**Background**

We integrate remote observing stations and fit each one to a single customer's site. We need a small unattended observatory: a weatherproof enclosure with an opening roof and, inside it, a reflecting telescope on a motorised mount. The first site is a mountain top at 30° south. Later sites will differ in latitude. We expect to order 12 a year.

**Goals**

- See the whole sky above 30° altitude with the full aperture, which is at least 320 mm.
- Carry a 5 kg camera at the focus.
- Go from any target to any other within 60 s, and observe in winds up to 12 m/s.
- On rain, make the telescope safe and be shut within 2 minutes without a computer. Shut also after a supply failure, and by hand.
- Keep roof movement and footsteps out of the image.
- Allow the telescope's polar alignment to be corrected by 1.5° each way after the foundation is set.

**Constraints**

- Plot: 4.3 m wide and 4.0 m long with the roof open and the service door shut. The door may swing over the path.
- Height when shut: 2.75 m, so that neighbouring instruments keep their horizon.
- The site crane lifts 1.5 t at most, foundations included.
- Supply: 230 V single phase, 900 W at most, from a cable in the ground.
- Outdoors, -10 to 40 °C. Shut, it must stand gusts of 40 m/s.
- Service door: at least 600 mm wide and 800 mm high in the clear.
- Emergency stops inside and outside. The roof must stop before it traps a hand.
- Works cost: 70 000 euros each, with optics and camera.

---

**What the site asks of the roof**

The plot and the sky pull against each other: the roof must go low, yet not far out. Three load cases follow.

- Shut in a 40 m/s gust: about 1 kPa, so 1 kPa × 3.7 m² = 3.7 kN of lift on each half of the roof.
- Moving in 12 m/s wind: about 90 Pa.
- Service: a person leans on the pier with 500 N.

**Getting the roof out of the sky**

| Roof | At the brief's limits | Result |
|---|---|---|
| One roof, rolled sideways | 2.10 m wall + 2.46 m roof = 4.56 m | too wide |
| Two shells hinged on the wall tops | 4.7 m wide before the ridge is down to 2.0 m | too wide |
| Turning dome | double-curved panels need moulds; the slit must follow every slew | loses on cost |
| Two shells on cranks and rollers | 3.88 m open | chosen |

Each shell hangs on two 635 mm cranks. Its square corner runs on rollers along the end walls, so it tips outward and sinks beside the wall. The crank turns 87°, and the rollers travel 0.87 m.

The worst obstacle is the guide under the right shell's ridge. Fully open, its tip stands 2.01 m high and 1.65 m from the mount. The tube's axis can lie as low as 1.35 m there, and half the beam adds 0.21 m. So (2.01 - 1.35 + 0.21) / 1.65 = 0.53, and the full aperture is clear above 28°.

**Holding a shell that overhangs**

I take 90 kg for a shell, to be weighed. Fully open, its centre of mass lies about 0.31 m outside the crank pins and the rollers 0.29 m inside them. The rollers therefore pull up with about 0.9 kN. A 25 mm square keeper bar over each track holds them down.

In the storm each roller lifts with about 0.84 kN. The two beside the keeper's middle post bend it there with 93 N m: 93 000 / 1667 mm³ = 56 MPa at the drilled section.

**Torque for the cranks**

| Fully open, one shell | N m |
|---|---|
| Weight: 0.88 kN × 1.2 m of fall per radian | 1060 |
| Wind at 12 m/s: 380 N × 0.73 m per radian | 280 |
| Needed | 1340 |
| Rated | 1500 |

- **Motor:** 250 W at 1350 rpm gives 1.77 N m. Through a 1500:1 double worm and a 13 to 39 tooth chain, the train must pass 19 % to reach 1500 N m. The worms hold the shell without power.
- **Chain:** 1500 N m / 0.158 m = 9.5 kN, against about 60 kN breaking load for 16B-1. The rear UCF210 bearing takes nearly all of it, with a static rating near 23 kN.
- **Cross shaft:** front and rear cranks must move together. A solid 50 mm shaft would twist 2.2° under 750 N m, or 25 mm at the crank's tip. A 114.3 × 5 tube twists 0.26°, or 3 mm.
- **Crank:** 15 mm plate, tapered, with about 41 MPa at its weakest section, 0.2 m from the pin.

**A telescope that fits under 2.75 m**

The 380 mm f/3 mirror has a focal length of 1130 mm. A camera at the prime focus would stand that far above the mirror. I fold the light sideways, which leaves a tube of 816 mm. The price is a 200 mm diagonal that blocks about 30 % of the light.

A German mount carries the tube, with one axis unit used twice. A 1.2 N m stepper drives a 180-tooth wheel through a belt and a single-start worm, 432:1.

| Axis | Needed in 12 m/s wind | Given |
|---|---|---|
| Hour | 50 N × 0.41 m + 5 N m imbalance = 26 N m | 1.2 × 432 × 0.38 = 197 N m; rated 150 |
| Declination | about 16 N m, with 9 N m imbalance | the same |
| Focus | 9.4 kg moving with a 5 kg camera, 92 N | 200 N |

The imbalances are estimates. A spring holds each worm in mesh without play up to 36 N m. The worm's 3.6° lead angle makes it the brake. The cable bore and the wheel hub's screws round it need a 60 mm shaft end; the 7015 and 7014 axis bearings pass over it.

The axes are balanced for the 3.3 kg camera fitted. A 5 kg camera adds 1.7 kg at 1.09 m from the hour axis, or 18 N m; with the 26 N m above that makes 44 N m, more than the spring holds without play. Each mount therefore comes with a loose steel ring of 4.6 kg, 135 mm across and 51 mm thick, which the model leaves out. It is split, so that it goes on with the weights in place, and is clamped on the weight bar with its middle 0.40 m from the hour axis: 4.6 kg × 9.81 m/s² × 0.40 m = 18 N m. Close to the weights it would strike the pier's top. The declination axis needs no change: 16 + 8 = 24 N m.

The mount's two base cheeks are flat plates that set the latitude. Another site needs newly cut cheeks and a fresh clearance check.

**Keeping footsteps out of the image**

The pier stands on its own footing, 20 mm clear of the slab. This also solves the lift: one solid slab would weigh 1.54 t, while the slab with its opening weighs 1.33 t.

**Twelve a year: cut, bend, turn**

Moulded shells would load their tooling on a dozen sets a year. The cost aim therefore decides for single-curved sheet on rolled ribs.

| Pieces | Material | Process and what it asks |
|---|---|---|
| Wall frame | aluminium 6063-T6, mostly 50 × 50 × 3 | sawn, jig-drilled, welded; square cuts |
| Shell frame | aluminium 6063-T6 | sawn or mitred; ribs rolled to one radius |
| Wall skins, roof panels | galvanised steel DX51D, 0.8 mm | laser-cut; panels rolled one way only |
| Trims, hoods, flashings | aluminium 5052-H32 | laser-cut, some folded |
| Pier, tracks | mild steel S235 | sawn, laser-cut, folded |
| Cranks | structural steel S355 | laser-cut, with a turned hub welded in |
| Stub shafts, rollers | steel C45 | turned |
| Axis housings | aluminium 6061-T6 | turned, both bearing seats in one chucking |
| Axis shafts | aluminium 7075-T6 | turned |
| Worms | steel C45 | turned, flanks hardened, journals ground |
| Seals | rubber EPDM, foam | cut from profile or sheet |

Optics, camera, focuser, gearmotors, steppers, worm wheels, bearings, chains, switchgear and precast concrete are bought.

**Rain, people and cables**

A roof board reads the rain sensor, has the mount parked, and shuts the roof once two sensors see the telescope at park. The uninterruptible supply also feeds the roof drives. Without any power, the motor brake is released and a drill turns the motor shaft about 1090 turns for each shell. The telescope must be parked first, by turning its belts by hand with the worm covers off; this is still to be tried.

Three stop buttons, safety edges on one shell, the door switch and the overtravel sensors drop two contactors in series. Telescope cables run through the 36 mm shaft bores; the main cables across the floor pass through ducts.

**Hands between roof and wall**

The safety edges guard only the gap where the shells meet; at the end walls and eaves, a crank, a roller, the wheels that lock the shells together or a moving shell can still trap a hand. Guards or further safety edges must cover these places before release; the model still lacks them. Two things have to be worked out: guards that clear the whole path of cranks and shells within the 0.42 m of width and 0.46 m of length that the plot leaves, and safety edges that give way further than the roof runs on after a stop.

**Assembly and service**

1. Set slab and footing, then pier, wall frame and roof drives.
2. Join the two axis units on the bench with their axes square. Lower them in, then add weights, tube and camera.
3. Fit cabinet, rack and sensors, then skins, tracks and door.
4. Lower the shells onto the tracks, then fit keepers and cranks.

The worm covers come off with the telescope in place. The front window lifts out to reach the diagonal's screws.

**Check against the brief**

| Target | Verdict |
|---|---|
| Plot 4.3 × 4.0 m | met: 3.88 × 3.54 m |
| Height 2.75 m | met: 2.49 m, over the guards of the lifting eyes |
| Lift 1.5 t | met: 1.33 t |
| Sky above 30° | met: 28° at the worst azimuth |
| Aperture 320 mm | met: 362 mm |
| Camera 5 kg | met, with the loose ring clamped on the weight bar |
| Any target in 60 s | met: 260° at 5°/s = 52 s, or 57 s with ramps set to 1°/s² |
| Alignment 1.5° | met: 3° in altitude, 2° in azimuth |
| Door 600 × 800 mm | met: 0.71 × 0.91 m beside the open leaf |
| Shut in 2 minutes | to be tested: 49 s park with the same ramps + 48 s roof, plus the final creep |
| Shutting on battery and by hand | to be tested |
| 900 W | not shown: the roof motors' 2 × 250 W is shaft power; their losses, computer (60 W), camera (40 W) and fans (24 W) come on top. Above 900 W the inverters must cap the motors, and the shutting time be worked out again |
| 12 m/s, 40 m/s, -10 to 40 °C | to be tested; for 40 m/s the shells' locks and the slab's hold against sliding and tipping must first be worked out |
| Emergency stops inside and outside | met: two inside, one outside |
| Quiet image | to be tested |
| Hand protection | missed at the cranks, rollers, lock wheels and lower rims; to be tested where the shells meet |
| 70 000 euros | not costed: parts and works hours must be priced before release; served by flat sheet, no moulds and one axis unit used twice |

Weak spots that stay open:

- The crank torque has only 12 % in hand over the shell's weight and wind, and friction and the cranks' own weight come out of that. The shell must be weighed and the friction measured; if 1500 N m is too little, the chain ratio must rise.
- Sponge alone seals the shells' upright meeting edges; if a spray test finds leaks, they need an overlapping lip.
- The lower seals stay 7 mm off the end walls to let the fans' air out, so fine dust can enter. The buyer must be asked whether the site allows that; if not, the air needs a filtered outlet.
- The counterweights pass the pier closely at the ends of the polar setting; the gap must be worked out, and the slots shortened toward 1.5° if it is too small.
- Below about 10° altitude the camera can meet the rack, so the controller keeps the tube above 15°. The mount board must hold that limit without the computer too.
- Long sheet edges are broken by hand before painting.

design.py (build123d, millimetres) builds the pieces and their assembly, and ends with product, the parts list, where each made piece names the folder of its shop programs. Its other words: bodies: what moves as one, the first standing still; joins: how the copies of a body hold; joints: a tree, each at 0 in the pose drawn; stops: copies that meet at the end of a range; loops: pins that close a linkage; couples: gears, screws, belts and cables; cables: drawn only; order: each copy with the way it comes from, and how far; show: about six seconds of the product at work; stands: false if it is held, hung or bolted down; mounted: what a wall, door or bench holds; bends: pressed aside as the other moves; yearly: how many are made in a year; spec: the ratings, loads, sizes and flows of such a product; drives: what moves each axis; tools: tool points with their payload; tolerances: datums, sizes and fits that matter, by piece. Part 1 of 7:

FILE: design.py
"""Clamshell robotic observatory: two crank-driven roof shells over a reflector on a German equatorial mount."""
import functools
import itertools
import math

from build123d import *

# ======================================================================================================= geometry

UP, DOWN, EAST, WEST, REAR, FRONT = (0, 0, 1), (0, 0, -1), (1, 0, 0), (-1, 0, 0), (0, 1, 0), (0, -1, 0)
ON, UNDER = (Align.CENTER, Align.CENTER, Align.MIN), (Align.CENTER, Align.CENTER, Align.MAX)
CUT = Mode.SUBTRACT
HERE, HALF_TURN, FLIP = Location(), Rot(0, 0, 180), Rot(180, 0, 0)


def sin(a):
    return math.sin(math.radians(a))


def cos(a):
    return math.cos(math.radians(a))


def tan(a):
    return math.tan(math.radians(a))


def pm(*values):
    """Each value, minus and plus."""
    return [s * v for v in values for s in (-1, 1)]


def polar(r, a, centre=(0, 0)):
    return (centre[0] + r * cos(a), centre[1] + r * sin(a))


def circle_of(r, count, start=0):
    return [polar(r, start + 360 * k / count) for k in range(count)]


def grid(*axes):
    return list(itertools.product(*axes))


def on_top(points, z=0):
    """Sites for holes and screws on the face at height z. A site's z points out of the work."""
    return [Pos(x, y, z) for x, y in points]


def beneath(points, z=0):
    return [Pos(x, y, z) * FLIP for x, y in points]


def facing(way, points):
    return [Plane(p, z_dir=way).location for p in points]


def radial(r, angles, z):
    return [Rot(0, 0, a) * Pos(r, 0, z) * Rot(0, 90, 0) for a in angles]


def within(frames, places):
    return [frame * place for frame in frames for place in places]


def lifted(places, height):
    return [place * Pos(0, 0, height) for place in places]


def upright(y):
    """A drawing plane that stands at y and faces the front."""
    return Pos(0, y, 0) * Rot(90, 0, 0)


def both_ends(inner, thickness):
    """Places for a flat piece at the front and at the rear, its inner face this far from the middle."""
    return [upright(-inner), upright(inner + thickness)]


# ========================================================================================================== sizes

PITCH = {3: 0.5, 4: 0.7, 5: 0.8, 6: 1, 8: 1.25, 10: 1.5, 12: 1.75, 14: 2, 16: 2, 20: 2.5, 24: 3}
TAP_DRILL = {3: 2.5, 4: 3.3, 5: 4.2, 6: 5, 8: 6.8, 10: 8.5, 12: 10.2, 16: 14, 24: 21}
CLEAR = {3: 3.4, 4: 4.5, 4.2: 5, 4.8: 6, 5: 5.5, 6: 6.6, 6.3: 7, 8: 9, 10: 11, 12: 13.5, 14: 16, 16: 17, 20: 24}
PILOT = {4.2: 3.3, 4.8: 3.8, 6.3: 5}  # for tapping screws
SLIP, HUB_PLAY = 0.02, 0.08  # come off a shaft that slides into its bore, or into a keyed hub
SEAT_PRESS = 0.02  # N7 seat for a bearing's outer ring
BEARING_7200, BEARING_7201, BEARING_6204, BEARING_7014, BEARING_7015 = (10, 30, 9), (12, 32, 10), (20, 47, 14), (70, 110, 20), (75, 115, 20)
DOWEL_D, DOWEL_IN = 6, 10  # ISO 2338
PLUG_M12, PLUG_M23 = (12, 45), (23, 60)  # thread and length of IEC 61076-2 cable plugs

# ---- plinth and walls. Wall coordinates: x along the wall, y up from the ground, z out of the frame's face.
WIDTH, DEPTH, PLINTH, WALL_TOP = 2100, 2900, 110, 1527
HALF_W, HALF_D = WIDTH / 2, DEPTH / 2
SKIN, LINING = 0.8, 20
TUBE, TUBE_WALL, THIN_WALL = 50, 3, 2  # frame section
INNER_W, INNER_D = HALF_W - TUBE, HALF_D - TUBE
CLEAR_LOW, CLEAR_TOP = PLINTH + TUBE, WALL_TOP - TUBE
CLEAR_H, WALL_MID = CLEAR_TOP - CLEAR_LOW, (PLINTH + WALL_TOP) / 2
HATCH_X, HATCH_LOW, HATCH_TOP, JAMB, SILL = 405, 485, 1427, 60, 100
HATCH_H, HATCH_MID = HATCH_TOP - HATCH_LOW, (HATCH_LOW + HATCH_TOP) / 2
BAY_X = HATCH_X + JAMB
REAR_STUD, SIDE_STUD = BAY_X - TUBE / 2, 475
FRONT_WALL = upright(-HALF_D)
REAR_WALL = HALF_TURN * FRONT_WALL
SIDE_WALLS = [Rot(0, 0, a) * upright(-HALF_W) for a in (90, -90)]
LOW_ROW, TOP_ROW, SILL_ROW = PLINTH + 28, WALL_TOP - 32, 410
POST_ROWS, JAMB_ROWS, STUD_ROWS = (LOW_ROW, 405, 825, 1245, TOP_ROW), (237, 320), (405, 825, 1245)
END_LOW, END_TOP, SILL_SCREWS, JAMB_SCREW = pm(120, 390, 560, 800), pm(715), pm(120, 390), 430
SIDE_SCREWS, BACKING_SCREWS = [0, *pm(SIDE_STUD, 950)], [(478, 1245), (613, 1009)]
END_SCREWS = grid(pm(HALF_W - TUBE / 2), POST_ROWS) + grid(END_LOW, [LOW_ROW]) + grid(END_TOP, [TOP_ROW])
FRONT_SCREWS = END_SCREWS + grid(SILL_SCREWS, [SILL_ROW]) + grid(pm(JAMB_SCREW), JAMB_ROWS) + [(s * x, y) for x, y in BACKING_SCREWS for s in (-1, 1)]
REAR_SCREWS = END_SCREWS + grid(pm(REAR_STUD), STUD_ROWS)
FLANK_SCREWS = grid(pm(HALF_D - TUBE / 2), POST_ROWS) + grid(SIDE_SCREWS, (LOW_ROW, TOP_ROW)) + grid(pm(SIDE_STUD), STUD_ROWS)
LUG, LUG_T = 80, 8
ANCHORS = grid(pm(INNER_W - LUG / 2), (-900, 0, 900))
BACKING_T, BACKING_LOW, BACKING_TOP = 3, 400, 1340  # plate behind hood and controls
CONDUIT = (480, 1130)  # supply comes up through the plinth here
DUCT_L, DUCT_W, DUCT_H, DUCT_X, DUCT_ROWS, CROSS_DUCT = 700, 70, 18, (425, -660), (-600, 102), (-100, 560)  # floor ducts

# ---- hatch, hoods and controls on the front wall
TRIM, TRIM_T, HATCH_GAP, HATCH_OPEN, HATCH_WIDE = 30, 3, 8, 93, 110
LEAF_FACE, STILE, STILE_T = SKIN + TRIM_T, 60, 45
LEAF_W, LEAF_H, LEAF_T = 2 * (HATCH_X - HATCH_GAP), HATCH_H - 2 * HATCH_GAP, STILE_T + 2 * SKIN
STOP_LAP, STOP_T, HATCH_SEAL_T = 18, 3, 10
HINGE_X, HINGE_OUT, HINGE_ROWS, HINGE_T = HATCH_GAP / 2 - HATCH_X, LEAF_FACE + 5.5, (556, 1153), 2
HINGE_SCREWS = grid([19], pm(22))
JAMB_HINGE_SCREWS = [(HINGE_X - x, row + y) for row in HINGE_ROWS for x, y in HINGE_SCREWS]
LEAF_HINGE_SCREWS = [(HINGE_X + x, row + y) for row in HINGE_ROWS for x, y in HINGE_SCREWS]
LATCH_X, LATCH_ROWS, LATCH_D = LEAF_W / 2 - STILE / 2, (690, 1250), 22
HATCH_SENSOR = (HATCH_X - 30, 970)
CAM_BACK, LATCH_CAM_T, SPINDLE = -LEAF_FACE - TUBE - STOP_T, 8, 8  # the cam holds the leaf 2.8 into its seal
LEAF_MID, STAY_PIVOT, STAY_L, STAY_T, STAY_W, STAY_SLIDER = LEAF_FACE - LEAF_T / 2, 180, 300, 1.5, 16, 12  # stay in the leaf's top edge, measured from the hinge
STAY_FOOT_SCREWS, STAY_CHANNEL_SCREWS, STAY_CHANNEL = (95, 120), (145, 510), (168, 494)
HOOD_X, HOOD_LOW, HOOD_W, HOOD_H, HOOD_OUT, HOOD_R, HOOD_T, HOOD_RIM = 640, 440, 300, 362, 160, 145, 1.5, 22
HOOD_SCREWS = grid(pm(HOOD_W / 2 + 12), (12, HOOD_H / 2, HOOD_H + 11))
FAN_UP, FAN, FAN_SCREWS = 620, 200, grid(pm(85), pm(85))
STATION, STATION_W, STATION_H, STATION_T = (560, 1226), 110, 198, 2
BUTTON, KEY_SWITCH, BUTTON_HOLE = (560, 1263), (560, 1170), 22.3  # IEC 60947-5-1 mounting hole
LAMP, LAMP_SCREWS, LAMP_LEAD = (520, 1005), grid(pm(30), [0]), (-450, 1005)
LEAD_HOLE = 8  # where a lead passes the wall
CONTROLS, CONTROLS_W, CONTROLS_D, CONTROLS_ROWS, CONTROLS_SCREWS = (477, 840), 70, 60, (70, 20, -25, -70), grid([26], pm(110))  # inside the latch jamb
RAIN, RAIN_SCREWS, MAST_T, MAST_R = (REAR_STUD, 1110), grid([0], pm(45, 85)), 6, 64  # foot of the mast on the rear wall
MAST = [(0, 0, MAST_T), (0, 0, 90), (-500, 0, 440), (-500, 770, 440)]  # the rain sensor stands 440 off the wall and 350 above its top

# ---- tracks on the end walls
PAD_T, TRACK_T, TRACK_L, TRACK_LIP, TRACK_LEG, TRACK_SCREWS = 4, 5, 2200, 25, 45, pm(200, 600, 950)
TRACK_TOP, TRACK_Y = WALL_TOP + PAD_T + TRACK_T, HALF_D - TUBE / 2
ROLLER_D, KEEPER, KEEPER_GAP, KEEPER_POSTS, POST_D = 70, 25, 72, (-1080, 0, 1080), 20  # rollers and end posts
PLUG_T, PLUG_X, PLUG_BOLTS = 20, HALF_W - TUBE / 2, pm(11)  # the open shell lifts the track's end with up to 1 kN
TRACK_BOLTS = [(x + dx, 0) for x in pm(PLUG_X) for dx in PLUG_BOLTS]
ROLLER_Z = TRACK_TOP + ROLLER_D / 2

# ---- shells. Shell coordinates, as shut: x outward from the meeting plane, y along the ridge, z up from the lower edge.
ARC_CENTRE, ARC_R, CROWN_SLOPE, MEETING = (390, 100), 835, 6, 6
SHELL_IN, SHELL_T, SHELL_BAR = 1472.5, 25, 50
SHELL_OUT, RIB_R = SHELL_IN + SHELL_T, ARC_R - SKIN
CHEEK_FACE, SHELL_L = SHELL_OUT + SKIN, ARC_CENTRE[0] + RIB_R
RIBS, PANEL_W, PANELS = [0, *pm(500, 1000, SHELL_IN + SHELL_T / 2)], 998, (-999, 0, 999)
CROWN_POINT = polar(RIB_R, 90 - CROWN_SLOPE, ARC_CENTRE)
CROWN = Pos(CROWN_POINT[0], 0, CROWN_POINT[1]) * Rot(0, CROWN_SLOPE, 0)  # x down the flat of the roof, z out of the ribs
RIDGE = -469  # where the flat of the roof ends
RIDGE_BEAM, EAVE_UP = RIDGE + SHELL_BAR / 2, 1.5 * SHELL_BAR
PANEL_SCREWS = (-400, 0, 400)
ROOF_SCREWS = [y + dy for y in PANELS for dy in PANEL_SCREWS]
EYE_AT, EYE_SLEEVE, LIP_T = -335, 12, 2
SPONGE_W, MEETING_SEAL_T, RIDGE_SEAL_T, RIDGE_SEAL_DOWN = 15, 9, 25, 15  # soft sponge of about 12 kPa, squeezed by a third
EDGE_W, EDGE_H, EDGE_DOWN, POST_EDGE_L, POST_EDGE_UP, RIDGE_EDGE_L, SENDER_UP = 8, 10, 42, 860, 490, 2880, 700  # safety edges inside the seals
EAVE_T, EAVE_SLOPE, EAVE_FOOT, EAVE_REACH, EAVE_LIP, EAVE_L = 1.5, 37, 46, 135, 30, 2 * SHELL_IN - 32  # the lip is bent back 4 by the side wall
SKIRT_SCREWS = [((MEETING + SHELL_L) / 2 + k * 225, SHELL_BAR / 2) for k in range(-2, 3)]
BRACE_W, BRACE_T, BRACE_UP, BRACE_SLOPE, TIE_UP, TIE_SLOPE = 40, 15, 130, 38, 880, 16
GUSSET_T, SEAL_DROP, SEAL_FROM, SEAL_TO, SEAL_PAST = 8, 52, 97, 1090, -38
LINER_FROM, LINER_W, LINER_L, LINER_T = -410, 270, 1370, 20  # two white boards under the ribs of each crown
ROLLER_AT, LOCK_WHEELS = (135, 90), {110: (5, 72), 90: (42, -150)}  # wheel diameter: its place
LINK_BOLT, LINK_T, LINK_W, LOCK_LEG, LOCK_FLANGE_W, LOCK_FLANGE_T = (148, 135), 5, 26, ((168, 55), (70, -178)), 34, 6
LOCK_T, SPACER_L, WHEEL_W = 10, 26, 26
AXLE_D, AXLE_FLAT, AXLE_FLANGE, AXLE_SHOULDER, AXLE_BOLTS = 20, 14, 8, 38.5, circle_of(25, 3)
LOCK_Y = SHELL_IN - AXLE_SHOULDER - 28 - SPACER_L  # outer face of the tongue
LATCH_BARS, HOOK_Y, LATCH_T = pm(850), -250, 3

# ---- cranks and roof drives. Along a cross shaft, z is the distance from the enclosure's middle.
HUB_X, HUB_Z, CRANK_L, CRANK_T, PIN_UP = 722, 1003, 635, 15, 85
SHUT_Z = ROLLER_Z - ROLLER_AT[1]
CRANK_SHUT, CRANK_OPEN = -math.degrees(math.asin((SHUT_Z + PIN_UP - HUB_Z) / CRANK_L)), 24.5  # below level
PIN_AT = (HUB_X + CRANK_L * cos(CRANK_SHUT), PIN_UP)
CRANK_POSE = (24, 10.5)  # right, left
CRANK_IN, CRANK_HUB_IN, PIN_D, BUSH_D = 1510, 1462, 20, 25
CRANK_OUT = CRANK_IN + CRANK_T
STUB_D, STUB_END_D, STUB_IN, KEY, STUB_KEYS = 50, 45, 1282.5, (14, 9, 56), (33, 210.5)  # DIN 6885 keys
COUPLING_IN, COUPLING_L, COUPLING_T, COUPLING_D, COUPLING_BOLTS = 1285, 60, 15, 180, circle_of(75, 4, 45)
TORQUE_D, TORQUE_WALL, FLANGE_T, SPROCKET_T, CAM_T = 114.3, 5, 10, 15, 3  # the seals wind the tube up by 0.15 degrees
PLATE_T, PLATE_LOW, PLATE_TOP, UCF_BOLTS = 8, 810, 1100, grid(pm(55.5), pm(55.5))  # UCF210 bolt square
CHAIN_PITCH, BIG_TEETH, SMALL_TEETH, CHAIN_SPAN = 25.4, 39, 13, 729  # ISO 606 16B-1, 84 links
DRIVE_Z, DRIVE_FACE, DRIVE_BOLTS, DRIVE_ANCHORS, STAND_T = HUB_Z - CHAIN_SPAN, 1225, grid(pm(60), pm(60)), grid(pm(95), [1300]), 10
STAND_W, STAND_TOP, STAND_RIB_T, GEARBOX_TOP, JACK_AT = 240, 175, 8, 135, -32  # the chain pulls the gearmotor up with 9.5 kN
DRIVE_SHAFT_D, PINION_L, DRIVE_KEY, DRIVE_KEY_AT = 35, 65, (10, 8, 63), 1303  # DIN 6885 key
GUARD_SCREWS, GUARD_FACE, GUARD_LOW, GUARD_TOP = grid(pm(222), (850, 1060)), 1240, 515, 1195
PINION_GUARD_T, PINION_GUARD_SCREWS = 2, grid((-120, 0), [35])
SLOW_AT, TRIP_AT, CAM_PAST, CAM_R = 11, 8.5, 9, 150  # degrees from the plumb line: travel sensor, overtravel sensor, the cam's edge at the stroke's end
SENSORS = [polar(r, s * a - 90, (0, HUB_Z)) for s in (-1, 1) for r, a in ((112, SLOW_AT), (138, TRIP_AT))]
SENSOR_FACE, SENSOR_T, SENSOR_SCREWS = 1308, 3, grid(pm(25), [825])  # 2 from the cam
DISTRIBUTOR, DISTRIBUTOR_SCREWS = (-170, 920), grid([0], pm(82))

# ---- pier and mount. The two axes cross at MOUNT_X, MOUNT_Z.
MOUNT_X, MOUNT_Z, AZIMUTH, LATITUDE, HOUR_POSE, DEC_POSE = 64, 1382, -6, 30, -58, -88
HOUR_RANGE, DEC_RANGE = 95, 130
PIER_TOP, PIER_T, PIER_POST, POST_WALL, PIER_X, PIER_Y, PIER_BAR = 925, 12, 120, 4, (-410, 152), 220, 50
PIER_FEET, FOOT_ANCHORS = grid(PIER_X, pm(PIER_Y)), grid([0], pm(100))
PIER_CLEAR = PIER_X[1] - PIER_X[0] - PIER_POST
FOOTING = (900, 840)
PARK_POST, PARK_SCREWS = (205, -870), grid(pm(22), [0])
BASE_FROM, BASE_TO, BASE_H, FLATS, CHEEK_T, BASE_WASHER_T = -280, 76, 90, 85, 15, 6
PEDESTAL_X, PEDESTAL_H, BODY_X, BODY_H, NOSE_H, SHOULDER_H, SHOULDER_X = (-250, -85), 60, (-230, -20), 40, 45, 105, -85
BASE_LOW = PIER_TOP - MOUNT_Z
BODY_LOW = BASE_LOW + BASE_H + PEDESTAL_H
BASE_BOLTS, BODY_BOLTS, BODY_SCREWS = grid((-250, 30), pm(50)), grid((-195, -110), pm(45)), grid((-205, -125, -45), [BODY_LOW + BODY_H / 2])
AZIMUTH_PIVOT, PIVOT_D, PIVOT_IN, AZIMUTH_SET, PUSH_X, PUSH_UP, PUSH_GAP, PUSH_LUG_T = (-110, 0), 12, 32, 2, 46, 28, 12, 16
MOUNT = Pos(MOUNT_X, 0, MOUNT_Z) * Rot(0, 0, AZIMUTH)
ALTITUDE_BAR, ALTITUDE_D, ALTITUDE_SET = (-125, -170), 35, 3  # in the hour unit's x and z: its screw holds the light end down

# One axis unit, used twice: z along the axis from the housing's front face
FLAT_ROWS = (-40, -160)
HOUSING_D, HOUSING_L, HOUSING_BOLTS, FLAT_SCREWS = 190, 200, circle_of(82.5, 6), grid(pm(25), FLAT_ROWS)
FRONT_BEARING, REAR_BEARING, SHAFT_BORE, SHIM_T, BEARING_CAP_T = -16, -181, 36, 0.5, 12
BEARING_TOP, SLEEVE_BORE, NUT_ACCESS = FRONT_BEARING + BEARING_7015[2], 111, radial(HOUSING_D / 2, [150], REAR_BEARING - 9)
OUTPUT_D, OUTPUT_TOP, OUTPUT_BOLTS, OUTPUT_PILOT, OUTPUT_DOWEL = 150, 42, circle_of(62, 6), 60, polar(45, 30)
TAIL_D, HUB_SCREW_R, SPIGOT_D, SPIGOT_L, ENCODER_R = 60, 24, 132, 4, 57
# Its gear case stands on the tail, far from the tube: z from the tail face outward, x toward the worm
CASE_TURNS = (90, 30)  # where the worm lies on the hour and on the declination unit
DECK_T, DECK_R, DECK_END, DECK_BOLTS = 15, 146, 262, circle_of(82.5, 6, 30)
BAND_T, CASE_LID_T, COVER_T, COVER_TOP, COVER_SPLIT, COVER_LAP = 4, 12, 2, 78, 120, 10  # band and lid carry the weight bar
LID_TOP = COVER_TOP + CASE_LID_T
SERVICE_Y, SERVICE_TOP = DECK_R + BAND_T + 0.2, LID_TOP + 0.2  # inside of the service hood
COVER_SCREWS, SERVICE_SCREWS = ([site for s in (-1, 1) for site in facing((0, s, 0), grid(xs, [s * y], [DECK_T / 2]))] for xs, y in (((20, 90), DECK_R), ((180, 245), SERVICE_Y)))
COVER_SCREWS += radial(DECK_R, (135, 225), DECK_T / 2)
WHEEL_BOLTS, HUB_T = circle_of(62, 6, 30), 12
MODULE, WHEEL_TEETH, WHEEL_TOP, WHEEL_FACE, WHEEL_WEB, WHEEL_BORE, WORM_D, BACKLASH = 1.5, 180, 50, 18, 10, 100, 24, 0.02
LEAD_ANGLE = math.degrees(math.asin(MODULE / WORM_D))
WHEEL_R, WORM_LEAD = MODULE * WHEEL_TEETH / 2 / cos(LEAD_ANGLE), math.pi * MODULE / cos(LEAD_ANGLE)
WORM_THREAD, WORM_BEARINGS, WORM_TAIL, WORM_FLAT, FLAT_DEPTH = 44, (-77.5, 56), -104, -83, 0.5
WORM_JOURNALS = (10 - SLIP, 12.01, 10.01)  # for the pulley, the near and the far bearing
WORM_AT, MOTOR_AT = (WHEEL_R + WORM_D / 2, WHEEL_TOP - WHEEL_FACE / 2), (218, 46)  # x, z
CARRIER_X, CARRIER_Y, CARRIER_END, CARRIER_LOW, CARRIER_TOP, CARRIER_SCREWS = (126, 168), 78, 143, DECK_T + 1, 64, grid((136, 158), [131])
FLEXURE, NECK_T, NOTCH_W, MESH_GAP = (137, 112), 2.5, 14, 0.05  # the carrier hinges here, in line with the teeth's thrust
BLOCK_X, BLOCK_Y, BLOCK_TOP, BLOCK_SCREWS, PLUNGER_Y, MESH_STOP_Y = (170, 188), (20, 100), 54, grid([179], (31, 89)), 70, 50
CARRIER_BORE_L, WHEEL_ROOM = CARRIER_Y + WORM_BEARINGS[1] + BEARING_7200[2], (140, 60, 9)  # floor, half width, corner
CARRIER_SEAT_L = CARRIER_Y + WORM_BEARINGS[0] + BEARING_7201[2] + 0.2  # the near bearing stops just short of the step
BRACKET_T, BRACKET_SCREWS, NEMA_23 = 6, grid((132, 162), (22, 58)), grid(pm(23.57), pm(23.57))  # NEMA 23 face
PULLEY_TEETH, BELT_PITCH, BELT_W, BELT_T, PULLEY_Y = (48, 20), 3, 9, 1.4, -CARRIER_Y - BRACKET_T - 1  # HTD 3M
STOP_R, STOP_ANGLE, STOP_PAST, STOP_PIN, STOP_TOP = 104, 145, 11, 12, 38
MOTOR_LEAD, ENCODER_LEAD = (218, 112), (-122, 0)  # glands in the deck
STOP_PINS = [polar(STOP_R, 180 + a) for a in pm(STOP_ANGLE)]
STOP_PEGS = [[polar(STOP_R, 180 + a) for a in pm(STOP_ANGLE - STOP_PAST - travel)] for travel in (HOUR_RANGE, DEC_RANGE)]
TAIL_PILOT, TAIL_FLANGE_T, TAIL_LEAD, TAIL_TOP = 100, 12, 116, 165
HOUR_REACH, HEAD_T, HEAD_X, HEAD_SCREWS, HEAD_DOWELS = 240, 20, 80, (-55, 0, 55), pm(27.5)
HOUR_UNIT = MOUNT * Rot(0, 90 - LATITUDE, 0) * Pos(0, 0, -HOUR_REACH)
HOUR_OUT = HOUR_UNIT * Rot(0, 0, HOUR_POSE)
DEC_ON_HEAD = Pos(0, 0, HOUR_REACH) * Rot(0, -90, 0) * Pos(0, 0, HOUSING_L / 2)
DEC_UNIT = HOUR_OUT * DEC_ON_HEAD
DEC_OUT = DEC_UNIT * Rot(0, 0, DEC_POSE)
WEIGHT_BAR_D, WEIGHT_BAR_L, WEIGHT_D, WEIGHT_L, WEIGHTS, BAR_THREAD = 60, 615, 135, 145, (322, 468), 34

# ---- telescope: z along the optical axis, x away from the saddle
TUBE_R, TUBE_T, TUBE_REAR, TUBE_FRONT, MOUTH, APERTURE, SEAM_TURN = 235, 3, -380, 414, 436, 380, 180
SADDLE_T, FOOT_H, FOOT_W, RING_T, RING_BORE, RINGS, RING_SCREWS = 20, 250, 80, 20, 420, (-160, 100), pm(25)  # rings inside the tube, over its two feet
TUBE_AHEAD, TUBE_ASIDE = 72, 35  # of the declination axis: the tube is set off to balance mirror and camera
SCOPE = DEC_OUT * Plane((TUBE_AHEAD, TUBE_ASIDE, OUTPUT_TOP + SADDLE_T + FOOT_H), x_dir=UP, z_dir=EAST).location
CAP_T, CAP_R, CAP_LOW, GASKET_T = 1.5, 20, 360, 2
LENS_D, LENS_T, LENS_RADII, SEAT_D, SEAT_T, RETAINER_T = 396, 12, (806, 801), 430, 15, 3  # with these radii the meniscus leaves the paraboloid's image under 2 arcseconds
SEAT_SCREWS, RETAINER_SCREWS = circle_of(207, 6, 30), circle_of(207, 6)
REFLECTOR_UP, REFLECTOR_W, REFLECTOR_TURN, REFLECTOR_ARC = 262, 40, 142, 42
FOCUS_UP, FOCUS_TURN, FOCUS_TRAVEL, COLLAR_IN, COLLAR_OUT, COLLAR_SEAT = 280, 27, 10, 215, 266, 24
FOCUSER_D, FOCUSER_BAND, FOCUSER_END, DRAW_END = 146, 290, 450, 470  # the barrel slides over the focuser
FOCUS = Rot(0, 0, FOCUS_TURN) * Pos(0, 0, FOCUS_UP) * Rot(0, 90, 0)  # z out along the camera train
BARREL_FROM, BARREL_TO, BARREL_D, BARREL_WALL, BARREL_BORE, BARREL_SEAT, BARREL_ANGLES = 302, 725, 160, 5, 152, 25, (0, 120, 240)
CAMERA_W, CAMERA_H, CAMERA_L, CAMERA_TURN = 160, 175, 75, 35
SPIDER_UP, SPIDER_H, SPIDER_HUB, VANE_T, VANE_SCREW, ADJUSTERS = 400, 30, 50, 1.2, 19, circle_of(15, 4)
VANE_ANGLES = [FOCUS_TURN + 45 + 90 * k for k in range(4)]
# The f/3 mirror's cone is 187 across at the diagonal and would close 555 from the axis; the 2x extender carries it on to the camera at 740
FOCAL_LENGTH, DIAGONAL_D, DIAGONAL_T, DIAGONAL_GAP, HOLDER_D, DRAW_FROM, DRAW_BORE = 1130, 200, 22, 5, 70, 355, 96
DIAGONAL_OFFSET, DIAGONAL_PLATE_T, DIAGONAL_CLIP_D = 22, 5, 10  # set off along its face, toward the wide side of the cone
REAR_RING_T, REAR_RING_ANGLES, CELL_UP, CELL_T, MIRROR_T, CORK_T = 15, range(30, 360, 60), -355, 12, 45, 3
PULL_SCREWS, PUSH_SCREWS, CLIPS = circle_of(185, 3), circle_of(185, 3, 10), circle_of(200.2, 6, 30)
ROCKER_R, ROCKER_T, ROCKER_PAD_T, CORK_D, CORKS = 100, 4, 2, 44, [(-37, 0), (18.5, -68), (18.5, 68)]  # three rockers bear the mirror on nine pads
TRIM_ANGLES, TRIM_ARC, TRIM_RADII, TRIM_PLATE_T, TRIM_SCREWS = (185, 305), 90, (160, 230), 15, [polar(190, a) for a in pm(25)]  # two stacks of two plates on the rear ring

# ---- seeing monitor, dome camera, cabinet, rack, mount box
MONITOR_Y = -1255  # at the front, outside the camera's sweep
MONITOR = Pos(-440, MONITOR_Y, 1650) * Rot(0, -68, 0)
MONITOR_FOOT, MONITOR_SCREWS, MONITOR_T, MONITOR_AIM, SHIELD_D = 78, (90, 150), 8, 8, 140
ARM_Y, ARM_END, ARM_SCREWS, RECEIVER_X, TUBE_SENSOR_X, ARM_FITTINGS = MONITOR_Y + MONITOR_FOOT + MONITOR_T + TUBE / 2, -480, (-580, -505), -900, -640, grid(pm(34), [0])
DOME_Y, DOME_POST_X, DOME_POST_TOP, DOME_T = -1220, 770, 1688, 6  # at the front, outside the camera's sweep
NECK_D, NECK_R, NECK_AT, NECK_RISE, NECK_DROP, CLAMP_H, CLAMP_SCREWS = 32, 135, -15, 233, 65, 55, [(22, -14), (22, 14)]
JUNCTION_UP, JUNCTION_SCREWS = 1658, grid(pm(12), [1590])
CABINET_X, CABINET_LOW, CABINET_W, CABINET_H, CABINET_D, CASE_T = 170, 230, 600, 650, 200, 1.5  # its top stays under the camera's sweep
CASE_LIP, CASE_SEAL_T, CASE_GAP, DRIP = 24, 4, 2.8, 20
CABINET = Pos(CABINET_X, 0, CABINET_LOW) * upright(INNER_D)
CABINET_SCREWS, LID_SCREWS = grid(pm(220), (40, 610)), grid(pm(286), (60, 325, 590)) + grid([0], (13, 637))
DIN_ROWS, DIN_L, DIN_SCREWS = (530, 340, 130, 270), 240, pm(105)
DIN_RAILS = [(-140, DIN_ROWS[0]), (-140, DIN_ROWS[1]), (-125, DIN_ROWS[2]), (125, DIN_ROWS[2]), (125, DIN_ROWS[3])]
GLANDS, GLAND_OUT, GLAND_T, GLAND_D, GLAND_PITCH = [-220 + 40 * k for k in range(12)], 24, 4, 16, 1.5  # EN 60423 M16 x 1.5
ISOLATOR, INNER_STOP = facing(WEST, grid([-CABINET_W / 2], (540, 440), [140]))  # on the side wall: nothing live hangs on the lid
ROOF_BOARD, ROOF_BOARD_AT, BOARD_PROP, MOUNT_BOARD, BOARD_T, STANDOFF = (160, 100), (150, 430), -6, (120, 80), 1.6, 10
RACK_AT, RACK_W, RACK_D, RACK_H, RACK_T = (660, 850), 270, 135, 1314, 6
RACK = Pos(*RACK_AT, PLINTH + RACK_T) * Rot(0, 0, -90) * Rot(90, 0, 0)  # x across, y up, z from its back into the room
RACK_ANCHORS, RACK_SCREWS = grid(pm(RACK_W / 2 + 22), [RACK_D / 2]), grid(pm(RACK_W / 2 - 13), (80, 370, 657, 945, 1234))
UPS_SCREWS, COMPUTER_UP, COMPUTER_SCREWS = grid(pm(80), [280]), 620, grid(pm(70), [220])
RACK_PORTS, PORT_OUT = grid([-1], (60, 100, 140, 700)) + grid([1], (660, 700, 740, 780)), 40  # side, height
LOUVRES, LOUVRE_W, LOUVRE_SCREWS = grid([0], (185, 1125)), 150, grid(pm(67), pm(67))
BOX_W, BOX_H, BOX_D, BOX_T, BOX_POST_SCREWS, BOX_SCREWS = 160, 130, 45, 2, grid([0], pm(85)), grid(pm(88), [0])
BOX_UP, BOX_LEADS, BOX_FEEDS, BOX_LEAD_OUT, BOX_NOTCH = 700, range(-45, 46, 18), pm(20), 14, 22
LEAD_D, FEED_D, DATA_D = (6, 4, 6, 4, 4, 5), (9, 6), 5
EARTH_CABINET, EARTH_LID, EARTH_RACK, EARTH_FRAME, EARTH_PIER, LUG_L = (-265, 110), (-200, 120), (-100, 375), (-247, 955), (-300, 260), 20  # M5 earth studs
MOUNT_BOX = Pos(PIER_X[0] - PIER_POST / 2, PIER_Y, BOX_UP) * Rot(0, 0, -90) * Rot(90, 0, 0)


def board_holes(size):
    """At the corners; the long roof board has a pair more, between its terminals."""
    return grid(pm(size[0] / 2 - 5) + ([BOARD_PROP] if size == ROOF_BOARD else []), pm(size[1] / 2 - 5))


def shell_pose(crank):
    """Tilt and place of the right shell when its crank stands so far below level: the roller stays on the track."""
    pin_x, pin_z = HUB_X + CRANK_L * cos(crank), HUB_Z - CRANK_L * sin(crank)
    along, up = PIN_AT[0] - ROLLER_AT[0], PIN_AT[1] - ROLLER_AT[1]
    tilt = math.degrees(math.asin((ROLLER_Z - pin_z) / math.hypot(along, up)) + math.atan2(up, along))
    return Pos(pin_x, 0, pin_z) * Rot(0, tilt, 0) * Pos(-PIN_AT[0], 0, -PIN_AT[1])


# ======================================================================================================= features

def drill(sites, d, depth=None):
    """Holes through everything, or so deep."""
    with Locations(sites):
        Hole(d / 2, depth)


def tap(sites, d, depth):
    """Blind threads, drilled three pitches deeper."""
    core, full = TAP_DRILL[d] / 2, depth + 3 * PITCH[d]
    tool = Solid.revolve(half_section([(0, 0), (d, 0), (d, -depth), (2 * core, -depth), (2 * core, -full), (0, -full - core / tan(59))]), 360, Axis.Z)
    with Locations(sites):
        add(tool, mode=CUT)


def ream(sites, d, depth):
    """Blind holes for pins, which end in the drill's point."""
    tool = Solid.revolve(half_section([(0, 0), (d, 0), (d, -depth), (0, -depth - d / 2 / tan(59))]), 360, Axis.Z)
    with Locations(sites):
        add(tool, mode=CUT)


def countersink(sites, d):
    """For ISO 10642 screws."""
    with Locations(sites):
        CounterSinkHole(CLEAR[d] / 2, 1.12 * d + 0.04, counter_sink_angle=90)


def half_section(corners):
    """The half section of a turned piece from its corners: diameter, z and, where it is broken, a chamfer."""
    points, spots = [], [Vector(c[0] / 2, c[1]) for c in corners]
    for k, corner in enumerate(corners):
        near = (spots[k - 1], spots[(k + 1) % len(spots)])
        points += [spots[k] + (n - spots[k]).normalized() * corner[2] for n in near] if len(corner) > 2 else [spots[k]]
    return Plane.XZ * Face(Wire.make_polygon(points))


def turned(*corners):
    revolve(half_section(corners), Axis.Z)


def hollow(width, height, wall, radius=0):
    """The section of a box tube."""
    with BuildSketch() as s:
        if radius:
            RectangleRounded(width, height, radius)
            RectangleRounded(width - 2 * wall, height - 2 * wall, radius - wall, mode=CUT)
        else:
            Rectangle(width, height)
            Rectangle(width - 2 * wall, height - 2 * wall, mode=CUT)
    return s.sketch


def member(plane, length, width=TUBE, height=TUBE, wall=TUBE_WALL, radius=0):
    """A length of box tube, centred on the plane of its section."""
    extrude(plane.offset(-length / 2) * hollow(width, height, wall, radius), amount=length)


def strut(length, width, height, wall, start, end):
    """A box tube along x from 0 to length, its ends mitred about z."""
    extrude(Plane.YZ.offset(-width) * hollow(width, height, wall), amount=length + 2 * width)
    split(bisect_by=Plane((0, 0, 0), z_dir=(1, -tan(start), 0)))
    split(bisect_by=Plane((length, 0, 0), z_dir=(-1, tan(end), 0)))


def folded(corners, t, radius):
    """The section of a bent sheet, from the corners of its middle line and the inside radius (one, or one for each bend)."""
    spots = [Vector(*c) for c in corners]
    ways = [(b - a).normalized() for a, b in zip(spots, spots[1:])]
    lefts = [Vector(-w.Y, w.X) for w in ways]
    radii = radius if isinstance(radius, list) else [radius] * (len(spots) - 2)
    edges, ends = [], []
    for side in pm(t / 2):
        last = first = spots[0] + lefts[0] * side
        for k, r in enumerate(radii):
            turn = math.degrees(math.atan2(ways[k].cross(ways[k + 1]).Z, ways[k].dot(ways[k + 1])))
            back = (r + t / 2) * tan(abs(turn) / 2)
            a, b = spots[k + 1] - ways[k] * back + lefts[k] * side, spots[k + 1] + ways[k + 1] * back + lefts[k + 1] * side
            edges += [Edge.make_line(last, a)] if (a - last).length > 1e-6 else []
            edges.append(Edge.make_tangent_arc(a, ways[k], b))
            last = b
        edges.append(Edge.make_line(last, spots[-1] + lefts[-1] * side))
        ends.append((first, spots[-1] + lefts[-1] * side))
    return Face(Wire(edges + [Edge.make_line(a, b) for a, b in zip(*ends)]))


def pull(section, way, start, end):
    """Extrudes a section along x, y or z from start to end. It is drawn in (y, z), (x, z) or (x, y)."""
    plane = {"x": Plane.YZ.offset(start), "y": Plane.XZ.offset(-start), "z": Plane.XY.offset(start)}[way]
    extrude(plane * section, amount=end - start, dir={"x": EAST, "y": REAR, "z": UP}[way])


def outline(*points):
    return Face(Wire.make_polygon(points))


def panel(x0, x1, y0, y1, radius=0, mode=Mode.ADD):
    """A rectangle in the sketch, by its edges."""
    with Locations(((x0 + x1) / 2, (y0 + y1) / 2)):
        RectangleRounded(x1 - x0, y1 - y0, radius, mode=mode) if radius else Rectangle(x1 - x0, y1 - y0, mode=mode)


def block(x0, x1, y0, y1, z0, z1, mode=Mode.ADD):
    with Locations(((x0 + x1) / 2, (y0 + y1) / 2, (z0 + z1) / 2)):
        Box(x1 - x0, y1 - y0, z1 - z0, mode=mode)


def disc(d, z0, z1, at=(0, 0), mode=Mode.ADD):
    with Locations((*at, z0)):
        Cylinder(d / 2, z1 - z0, align=ON, mode=mode)


def hexagon(across, z0, z1, mode=Mode.ADD):
    extrude(outline(*circle_of(across / 2 / cos(30), 6)).moved(Pos(0, 0, z0)), amount=z1 - z0, dir=UP, mode=mode)


def two_circles(r0, r1, span):
    """The outline round two circles, the second this far along x."""
    lean = math.degrees(math.acos((r0 - r1) / span))
    a, b, c, d = polar(r0, lean), polar(r0, -lean), polar(r1, -lean, (span, 0)), polar(r1, lean, (span, 0))
    return Face(Wire([Edge.make_three_point_arc(a, (-r0, 0), b), Edge.make_line(b, c), Edge.make_three_point_arc(c, (span + r1, 0), d), Edge.make_line(d, a)]))


def key_seat(d, z, key):
    """A closed keyway on the +x side of a shaft."""
    width, height, length = key
    with BuildSketch() as s:
        SlotOverall(length, width, rotation=90)
    extrude(Plane.YZ.offset(d / 2 - height / 2 - 1) * Pos(0, z) * s.sketch, amount=height, mode=CUT)


def keyway_top(d, key):
    return d / 2 + key[1] / 2 - 0.7


def keyway(d, z0, z1, key):
    """A keyway through a hub, on its +x side."""
    block(0, keyway_top(d, key), -key[0] / 2, key[0] / 2, z0, z1, CUT)


def shifted(points, dx=0, dy=0):
    return [(x + dx, y + dy) for x, y in points]


def sockets(sites, d, depth, pitch=None):
    """The tapped holes of a bought unit."""
    return [{"male": False, "d": d, "pitch": pitch or PITCH[d], "from": s.position, "to": (s * Pos(0, 0, -depth)).position} for s in sites]


def spigot(d, pitch, z0, z1):
    return [{"male": True, "d": d, "pitch": pitch, "from": [0, 0, z0], "to": [0, 0, z1]}]


# ================================================================================================ plinth and walls

PIER_MIDDLE = sum(PIER_X) / 2
PIER_ANCHORS = [(x + dx, y + dy) for x, y in PIER_FEET for dx, dy in FOOT_ANCHORS]
PARK_ANCHORS = shifted(FOOT_ANCHORS, *PARK_POST)
STAND_ANCHORS = [(hub + x, y) for hub in (HUB_X, -HUB_X) for x, y in DRIVE_ANCHORS]
RACK_FLOOR = [(RACK_AT[0] - z, RACK_AT[1] - x) for x, z in RACK_ANCHORS]
M12_SOCKETS = ANCHORS + STAND_ANCHORS + RACK_FLOOR


def make_plinth():
    """Concrete slab with cast-in sockets, 20 clear of the pier's footing."""
    with BuildPart() as p:
        Box(WIDTH, DEPTH, PLINTH, align=ON)
        with Locations((PIER_MIDDLE, 0)):
            Box(FOOTING[0] + 40, FOOTING[1] + 40, PLINTH, align=ON, mode=CUT)
        drill(on_top(M12_SOCKETS, PLINTH), 12, 50)
        drill(on_top(PARK_ANCHORS, PLINTH), 20, 50)
        drill(on_top([CONDUIT]), GLAND_D)
    return p.part


def make_pier_footing():
    with BuildPart() as p:
        with Locations((PIER_MIDDLE, 0)):
            Box(*FOOTING, PLINTH, align=ON)
        drill(on_top(PIER_ANCHORS, PLINTH), 20, 50)
    return p.part


def make_floor_duct():
    with BuildPart() as p:
        pull(folded([(-DUCT_W / 2, 0), (-DUCT_W / 2, DUCT_H), (DUCT_W / 2, DUCT_H), (DUCT_W / 2, 0)], 4, 4), "x", *pm(DUCT_L / 2))
    return p.part


def pilots(points, d=4.8):
    """Pilot holes for tapping screws in the outer wall of a frame tube."""
    drill(on_top(points, TUBE / 2), PILOT[d], 5)


def make_corner_post():
    with BuildPart() as p:
        member(Plane.XY, WALL_TOP - PLINTH)
        rows = [row - WALL_MID for row in POST_ROWS]
        drill([site for row in rows for site in radial(TUBE / 2, (0, -90), row)], PILOT[4.8], 5)
    return p.part


def make_corner_plug():
    """Closes the post and stands as high as the pad, so that the track is bolted down on metal."""
    side = TUBE - 2 * TUBE_WALL - 0.2
    with BuildPart() as p:
        Box(side, side, PLUG_T, align=UNDER)
        drill(on_top(grid(PLUG_BOLTS, [0])), 5)
    return p.part


def make_end_sole():
    with BuildPart() as p:
        member(Plane.YZ, 2 * INNER_W)
        pilots(grid(END_LOW, [LOW_ROW - PLINTH - TUBE / 2]))
    return p.part


def make_end_rail():
    with BuildPart() as p:
        member(Plane.YZ, 2 * INNER_W)
        pilots(grid(END_TOP, [TOP_ROW - WALL_TOP + TUBE / 2]))
        drill(beneath(grid(TRACK_SCREWS, [0]), -TUBE / 2), PILOT[4.8], 5)
        drill(facing(REAR, [(0, TUBE / 2, 0)]), 18, 5)  # room for the screw under the middle post
    return p.part


def make_side_sole():
    with BuildPart() as p:
        member(Plane.YZ, 2 * INNER_D)
        pilots(grid(SIDE_SCREWS, [LOW_ROW - PLINTH - TUBE / 2]))
    return p.part


def make_side_rail():
    with BuildPart() as p:
        member(Plane.YZ, 2 * INNER_D)
        pilots(grid(SIDE_SCREWS, [TOP_ROW - WALL_TOP + TUBE / 2]))
    return p.part


def make_side_stud():
    with BuildPart() as p:
        member(Plane.XZ, CLEAR_H)
        pilots(shifted(grid([0], STUD_ROWS), dy=-WALL_MID))
    return p.part


def make_rear_stud():
    """One of the two carries the rain sensor's mast."""
    with BuildPart() as p:
        add(make_side_stud())
        pilots(shifted(RAIN_SCREWS, dy=RAIN[1] - WALL_MID), 6.3)
        drill(on_top([(0, RAIN[1] - WALL_MID)]), LEAD_HOLE)
    return p.part


def jamb(side):
    middle = side * (HATCH_X + JAMB / 2)
    with BuildPart() as p:
        member(Plane.XZ, CLEAR_H, JAMB)
        pilots(shifted(grid([side * JAMB_SCREW], JAMB_ROWS), -middle, -WALL_MID))
        if side < 0:
            pilots(shifted(JAMB_HINGE_SCREWS, -middle, -WALL_MID), 4.2)
            drill(on_top(shifted([LAMP_LEAD], -middle, -WALL_MID)), LEAD_HOLE)
        else:
            drill(beneath([(CONTROLS[0] - x - middle, CONTROLS[1] + y - WALL_MID) for x, y in CONTROLS_SCREWS], -TUBE / 2), PILOT[4.8], 5)
    return p.part


def make_hinge_jamb():
    return jamb(-1)


def make_latch_jamb():
    return jamb(1)


def make_sill():
    with BuildPart() as p:
        member(Plane.YZ, 2 * HATCH_X, SILL)
        pilots(grid(SILL_SCREWS, [SILL_ROW - HATCH_LOW + SILL / 2]))
    return p.part


def make_header():
    with BuildPart() as p:
        member(Plane.YZ, 2 * HATCH_X)
        drill(facing(FRONT, [(HINGE_X + s, -TUBE / 2, LEAF_MID + TUBE / 2) for s in STAY_FOOT_SCREWS]), PILOT[4.2], 5)
    return p.part


def make_cabinet_rail():
    with BuildPart() as p:
        member(Plane.YZ, 2 * REAR_STUD - TUBE, TUBE, TUBE / 2)
        drill(on_top([(CABINET_X + x, 0) for x, _ in CABINET_SCREWS[::2]], TUBE / 4), PILOT[6.3], 5)
    return p.part


def make_anchor_lug():
    with BuildPart() as p:
        Box(LUG, 100, LUG_T, align=ON)
        drill([HERE], 16)
    return p.part


def make_bearing_plate():
    """One plate for all four corners: it has the holes for guard, sensors, distributor and earth."""
    with BuildPart() as p:
        with BuildSketch():
            panel(BAY_X - HUB_X, INNER_W - HUB_X, PLATE_LOW, PLATE_TOP)
        extrude(amount=PLATE_T)
        drill(on_top([(0, HUB_Z)]), 70)
        drill(on_top(shifted(UCF_BOLTS, dy=HUB_Z)), CLEAR[14])
        drill(on_top(GUARD_SCREWS + SENSOR_SCREWS + shifted(DISTRIBUTOR_SCREWS, *DISTRIBUTOR) + [EARTH_FRAME]), 5)
    return p.part


def make_backing_plate():
    """Lies behind the front skin on either side of the hatch."""
    with BuildPart() as p:
        with BuildSketch():
            panel(BAY_X, INNER_W, BACKING_LOW, BACKING_TOP)
        extrude(amount=BACKING_T)
        drill(on_top([(HUB_X, HUB_Z)]), 200)
        drill(on_top([(HOOD_X, FAN_UP)]), FAN - 12)
        drill(on_top([BUTTON, KEY_SWITCH]), BUTTON_HOLE)
        drill(on_top(BACKING_SCREWS + shifted(HOOD_SCREWS, HOOD_X, HOOD_LOW) + shifted(FAN_SCREWS, HOOD_X, FAN_UP) + shifted(LAMP_SCREWS, *LAMP)), PILOT[4.8])
    return p.part


def make_front_skin():
    hoods = [point for x in pm(HOOD_X) for point in shifted(HOOD_SCREWS, x, HOOD_LOW)]
    with BuildPart() as p:
        with BuildSketch():
            panel(-HALF_W - SKIN, HALF_W + SKIN, PLINTH, WALL_TOP)
            panel(-HATCH_X, HATCH_X, HATCH_LOW, HATCH_TOP, 2, CUT)
            with Locations(grid(pm(HOOD_X), [FAN_UP])):
                RectangleRounded(230, 230, 10, mode=CUT)
        extrude(amount=SKIN)
        drill(on_top(FRONT_SCREWS + hoods + JAMB_HINGE_SCREWS + shifted(LAMP_SCREWS, -LAMP[0], LAMP[1])), CLEAR[4.8])
        drill(on_top(grid(pm(HUB_X), [HUB_Z])), STUB_D + 8)
        drill(on_top([BUTTON, KEY_SWITCH]), BUTTON_HOLE)
        drill(on_top([LAMP_LEAD]), LEAD_HOLE)
    return p.part


def make_rear_skin():
    with BuildPart() as p:
        with BuildSketch():
            panel(-HALF_W - SKIN, HALF_W + SKIN, PLINTH, WALL_TOP)
        extrude(amount=SKIN)
        drill(on_top(REAR_SCREWS), CLEAR[4.8])
        drill(on_top(shifted(RAIN_SCREWS, *RAIN)), CLEAR[6.3])
        drill(on_top(grid(pm(HUB_X), [HUB_Z])), STUB_D + 8)
        drill(on_top([RAIN]), LEAD_HOLE)
    return p.part


def make_side_skin():
    with BuildPart() as p:
        with BuildSketch():
            panel(-HALF_D, HALF_D, PLINTH, WALL_TOP)
        extrude(amount=SKIN)
        drill(on_top(FLANK_SCREWS), CLEAR[4.8])
    return p.part


def lining(x0, x1, holes=()):
    """Insulation board for one bay of a wall."""
    with BuildPart() as p:
        with BuildSketch():
            panel(x0 + 3, x1 - 3, CLEAR_LOW + 3, CLEAR_TOP - 3)
        extrude(amount=LINING)
        for point, d in holes:
            drill(on_top([point]), d)
    return p.part

def make_side_lining():
    return lining(*pm(SIDE_STUD - TUBE / 2))


def make_rear_lining():
    return lining(*pm(REAR_STUD - TUBE / 2))


def make_corner_lining():
    return lining(BAY_X, INNER_W, [((HUB_X, HUB_Z), 70)])


def make_shaft_seal():
    with BuildPart() as p:
        turned((STUB_D - 1, 0), (80, 0), (80, 3), (STUB_D - 1, 3))
    return p.part


# ======================================================================================== hatch, hoods and controls

def make_hatch_trim():
    with BuildPart() as p:
        with BuildSketch():
            panel(-HATCH_X - TRIM, HATCH_X + TRIM, HATCH_LOW - TRIM, HATCH_TOP + TRIM, 3)
            panel(-HATCH_X, HATCH_X, HATCH_LOW, HATCH_TOP, 2, CUT)
        extrude(amount=TRIM_T)
        drill(on_top(JAMB_HINGE_SCREWS), CLEAR[4.2])
    return p.part


def make_hatch_stop():
    with BuildPart() as p:
        with BuildSketch():
            panel(-HATCH_X - TRIM, HATCH_X + TRIM, HATCH_LOW - TRIM, HATCH_TOP + TRIM, 3)
            panel(STOP_LAP - HATCH_X, HATCH_X - STOP_LAP, HATCH_LOW + STOP_LAP, HATCH_TOP - STOP_LAP, 3, CUT)
            panel(HATCH_SENSOR[0] - 16, HATCH_X, HATCH_SENSOR[1] - 16, HATCH_SENSOR[1] + 16, 5)
        extrude(amount=STOP_T)
        drill(on_top([HATCH_SENSOR]), 12.5)
    return p.part


def make_hatch_seal():
    with BuildPart() as p:
        with BuildSketch():
            panel(1 - HATCH_X, HATCH_X - 1, HATCH_LOW + 1, HATCH_TOP - 1, 2)
            panel(STOP_LAP - HATCH_X, HATCH_X - STOP_LAP, HATCH_LOW + STOP_LAP, HATCH_TOP - STOP_LAP, 3, CUT)
        extrude(amount=HATCH_SEAL_T)
    return p.part


def make_hinge_stile():
    with BuildPart() as p:
        member(Plane.XZ, LEAF_H, STILE, STILE_T, THIN_WALL)
        drill(on_top(shifted(LEAF_HINGE_SCREWS, LATCH_X, -HATCH_MID), STILE_T / 2), PILOT[4.2], 5)
    return p.part


def make_latch_stile():
    with BuildPart() as p:
        member(Plane.XZ, LEAF_H, STILE, STILE_T, THIN_WALL)
        drill(on_top(shifted(grid([0], LATCH_ROWS), dy=-HATCH_MID)), LATCH_D + 0.5)
    return p.part


def make_hatch_rail():
    with BuildPart() as p:
        member(Plane.YZ, LEAF_W - 2 * STILE, STILE, STILE_T, THIN_WALL)
    return p.part


def make_stay_rail():
    """The leaf's top rail; the stay's channel is let into it."""
    with BuildPart() as p:
        add(make_hatch_rail())
        with BuildSketch(Plane.XZ.offset(-STILE / 2)):
            with Locations((HINGE_X + sum(STAY_CHANNEL) / 2, 0)):
                SlotOverall(STAY_CHANNEL[1] - STAY_CHANNEL[0] + 1, STAY_W + 1)
        extrude(amount=THIN_WALL, mode=CUT)
        drill(facing(REAR, [(HINGE_X + s, STILE / 2, 0) for s in STAY_CHANNEL_SCREWS]), PILOT[4.2], 5)
    return p.part


def stay_slider(angle):
    """How far from the hinge the stay's slider stands when the hatch is open by this angle."""
    back = HINGE_OUT - LEAF_MID
    return STAY_PIVOT * cos(angle) - back * sin(angle) + math.sqrt(STAY_L ** 2 - (STAY_PIVOT * sin(angle) + back * (cos(angle) - 1)) ** 2)


def make_stay_channel():
    """The slider's friction holds the leaf against 20 N m, and the groove's end stops it short of the hood."""
    near, far = stay_slider(HATCH_WIDE) + 0.05, stay_slider(0) + 2
    with BuildPart() as p:
        block(STAY_CHANNEL_SCREWS[0] - 8, STAY_CHANNEL_SCREWS[1] + 8, -12, 12, 0, STAY_T)
        with BuildSketch(Pos(sum(STAY_CHANNEL) / 2, 0)):
            SlotOverall(STAY_CHANNEL[1] - STAY_CHANNEL[0], STAY_W)
        extrude(amount=-14)
        with BuildSketch(Pos((near + far) / 2, 0, STAY_T)):
            SlotCenterToCenter(far - near, STAY_SLIDER + 0.1)
        extrude(amount=-STAY_T - 12, mode=CUT)
        drill(on_top(grid(STAY_CHANNEL_SCREWS, [0])), CLEAR[4.2])
    return p.part


def make_stay_arm():
    """z = 0 on the header's underside."""
    with BuildPart() as p:
        with BuildSketch(Pos(STAY_L / 2, 0, -STAY_T - 0.1)):
            SlotCenterToCenter(STAY_L, STAY_W)
        extrude(amount=-3)
        disc(STAY_SLIDER, -HATCH_GAP - 11.9, -STAY_T - 3, (STAY_L, 0))
        drill([HERE], 8.1)
    return p.part


def make_stay_foot():
    with BuildPart() as p:
        block(STAY_FOOT_SCREWS[0] - STAY_PIVOT - 8, 10, -10, 10, -STAY_T, 0)
        disc(8, -STAY_T - 3.1, 0)
        drill(on_top([(s - STAY_PIVOT, 0) for s in STAY_FOOT_SCREWS]), CLEAR[4.2])
    return p.part


def leaf_skin(screws):
    with BuildPart() as p:
        with BuildSketch():
            panel(*pm(LEAF_W / 2), HATCH_LOW + HATCH_GAP, HATCH_TOP - HATCH_GAP, 2)
        extrude(amount=SKIN)
        drill(on_top(grid([LATCH_X], LATCH_ROWS)), LATCH_D + 0.5)
        if screws:
            drill(on_top(screws), CLEAR[4.2])
    return p.part


def make_hatch_face():
    return leaf_skin(LEAF_HINGE_SCREWS)


def make_hatch_back():
    return leaf_skin([])


def hinge_leaf(side, knuckles):
    low = LEAF_FACE - HINGE_OUT
    with BuildPart() as p:
        block(*sorted((side * 5.5, side * 30)), -36, 36, low, low + HINGE_T)
        for y0, y1 in knuckles:
            block(*sorted((0, side * 5.5)), y0, y1, low, low + HINGE_T)
            with Locations(facing(REAR, [(0, y0, 0)])):
                Cylinder(5, y1 - y0, align=ON)
        Cylinder(2.5 if side < 0 else 2.55, 72, rotation=(90, 0, 0), mode=Mode.ADD if side < 0 else CUT)
        drill(on_top([(side * x, y) for x, y in HINGE_SCREWS]), CLEAR[4.2])
    return p.part


def make_jamb_hinge():
    return hinge_leaf(-1, [(-36, -12.1), (12.1, 36)])


def make_leaf_hinge():
    return hinge_leaf(1, [(-12, 12)])
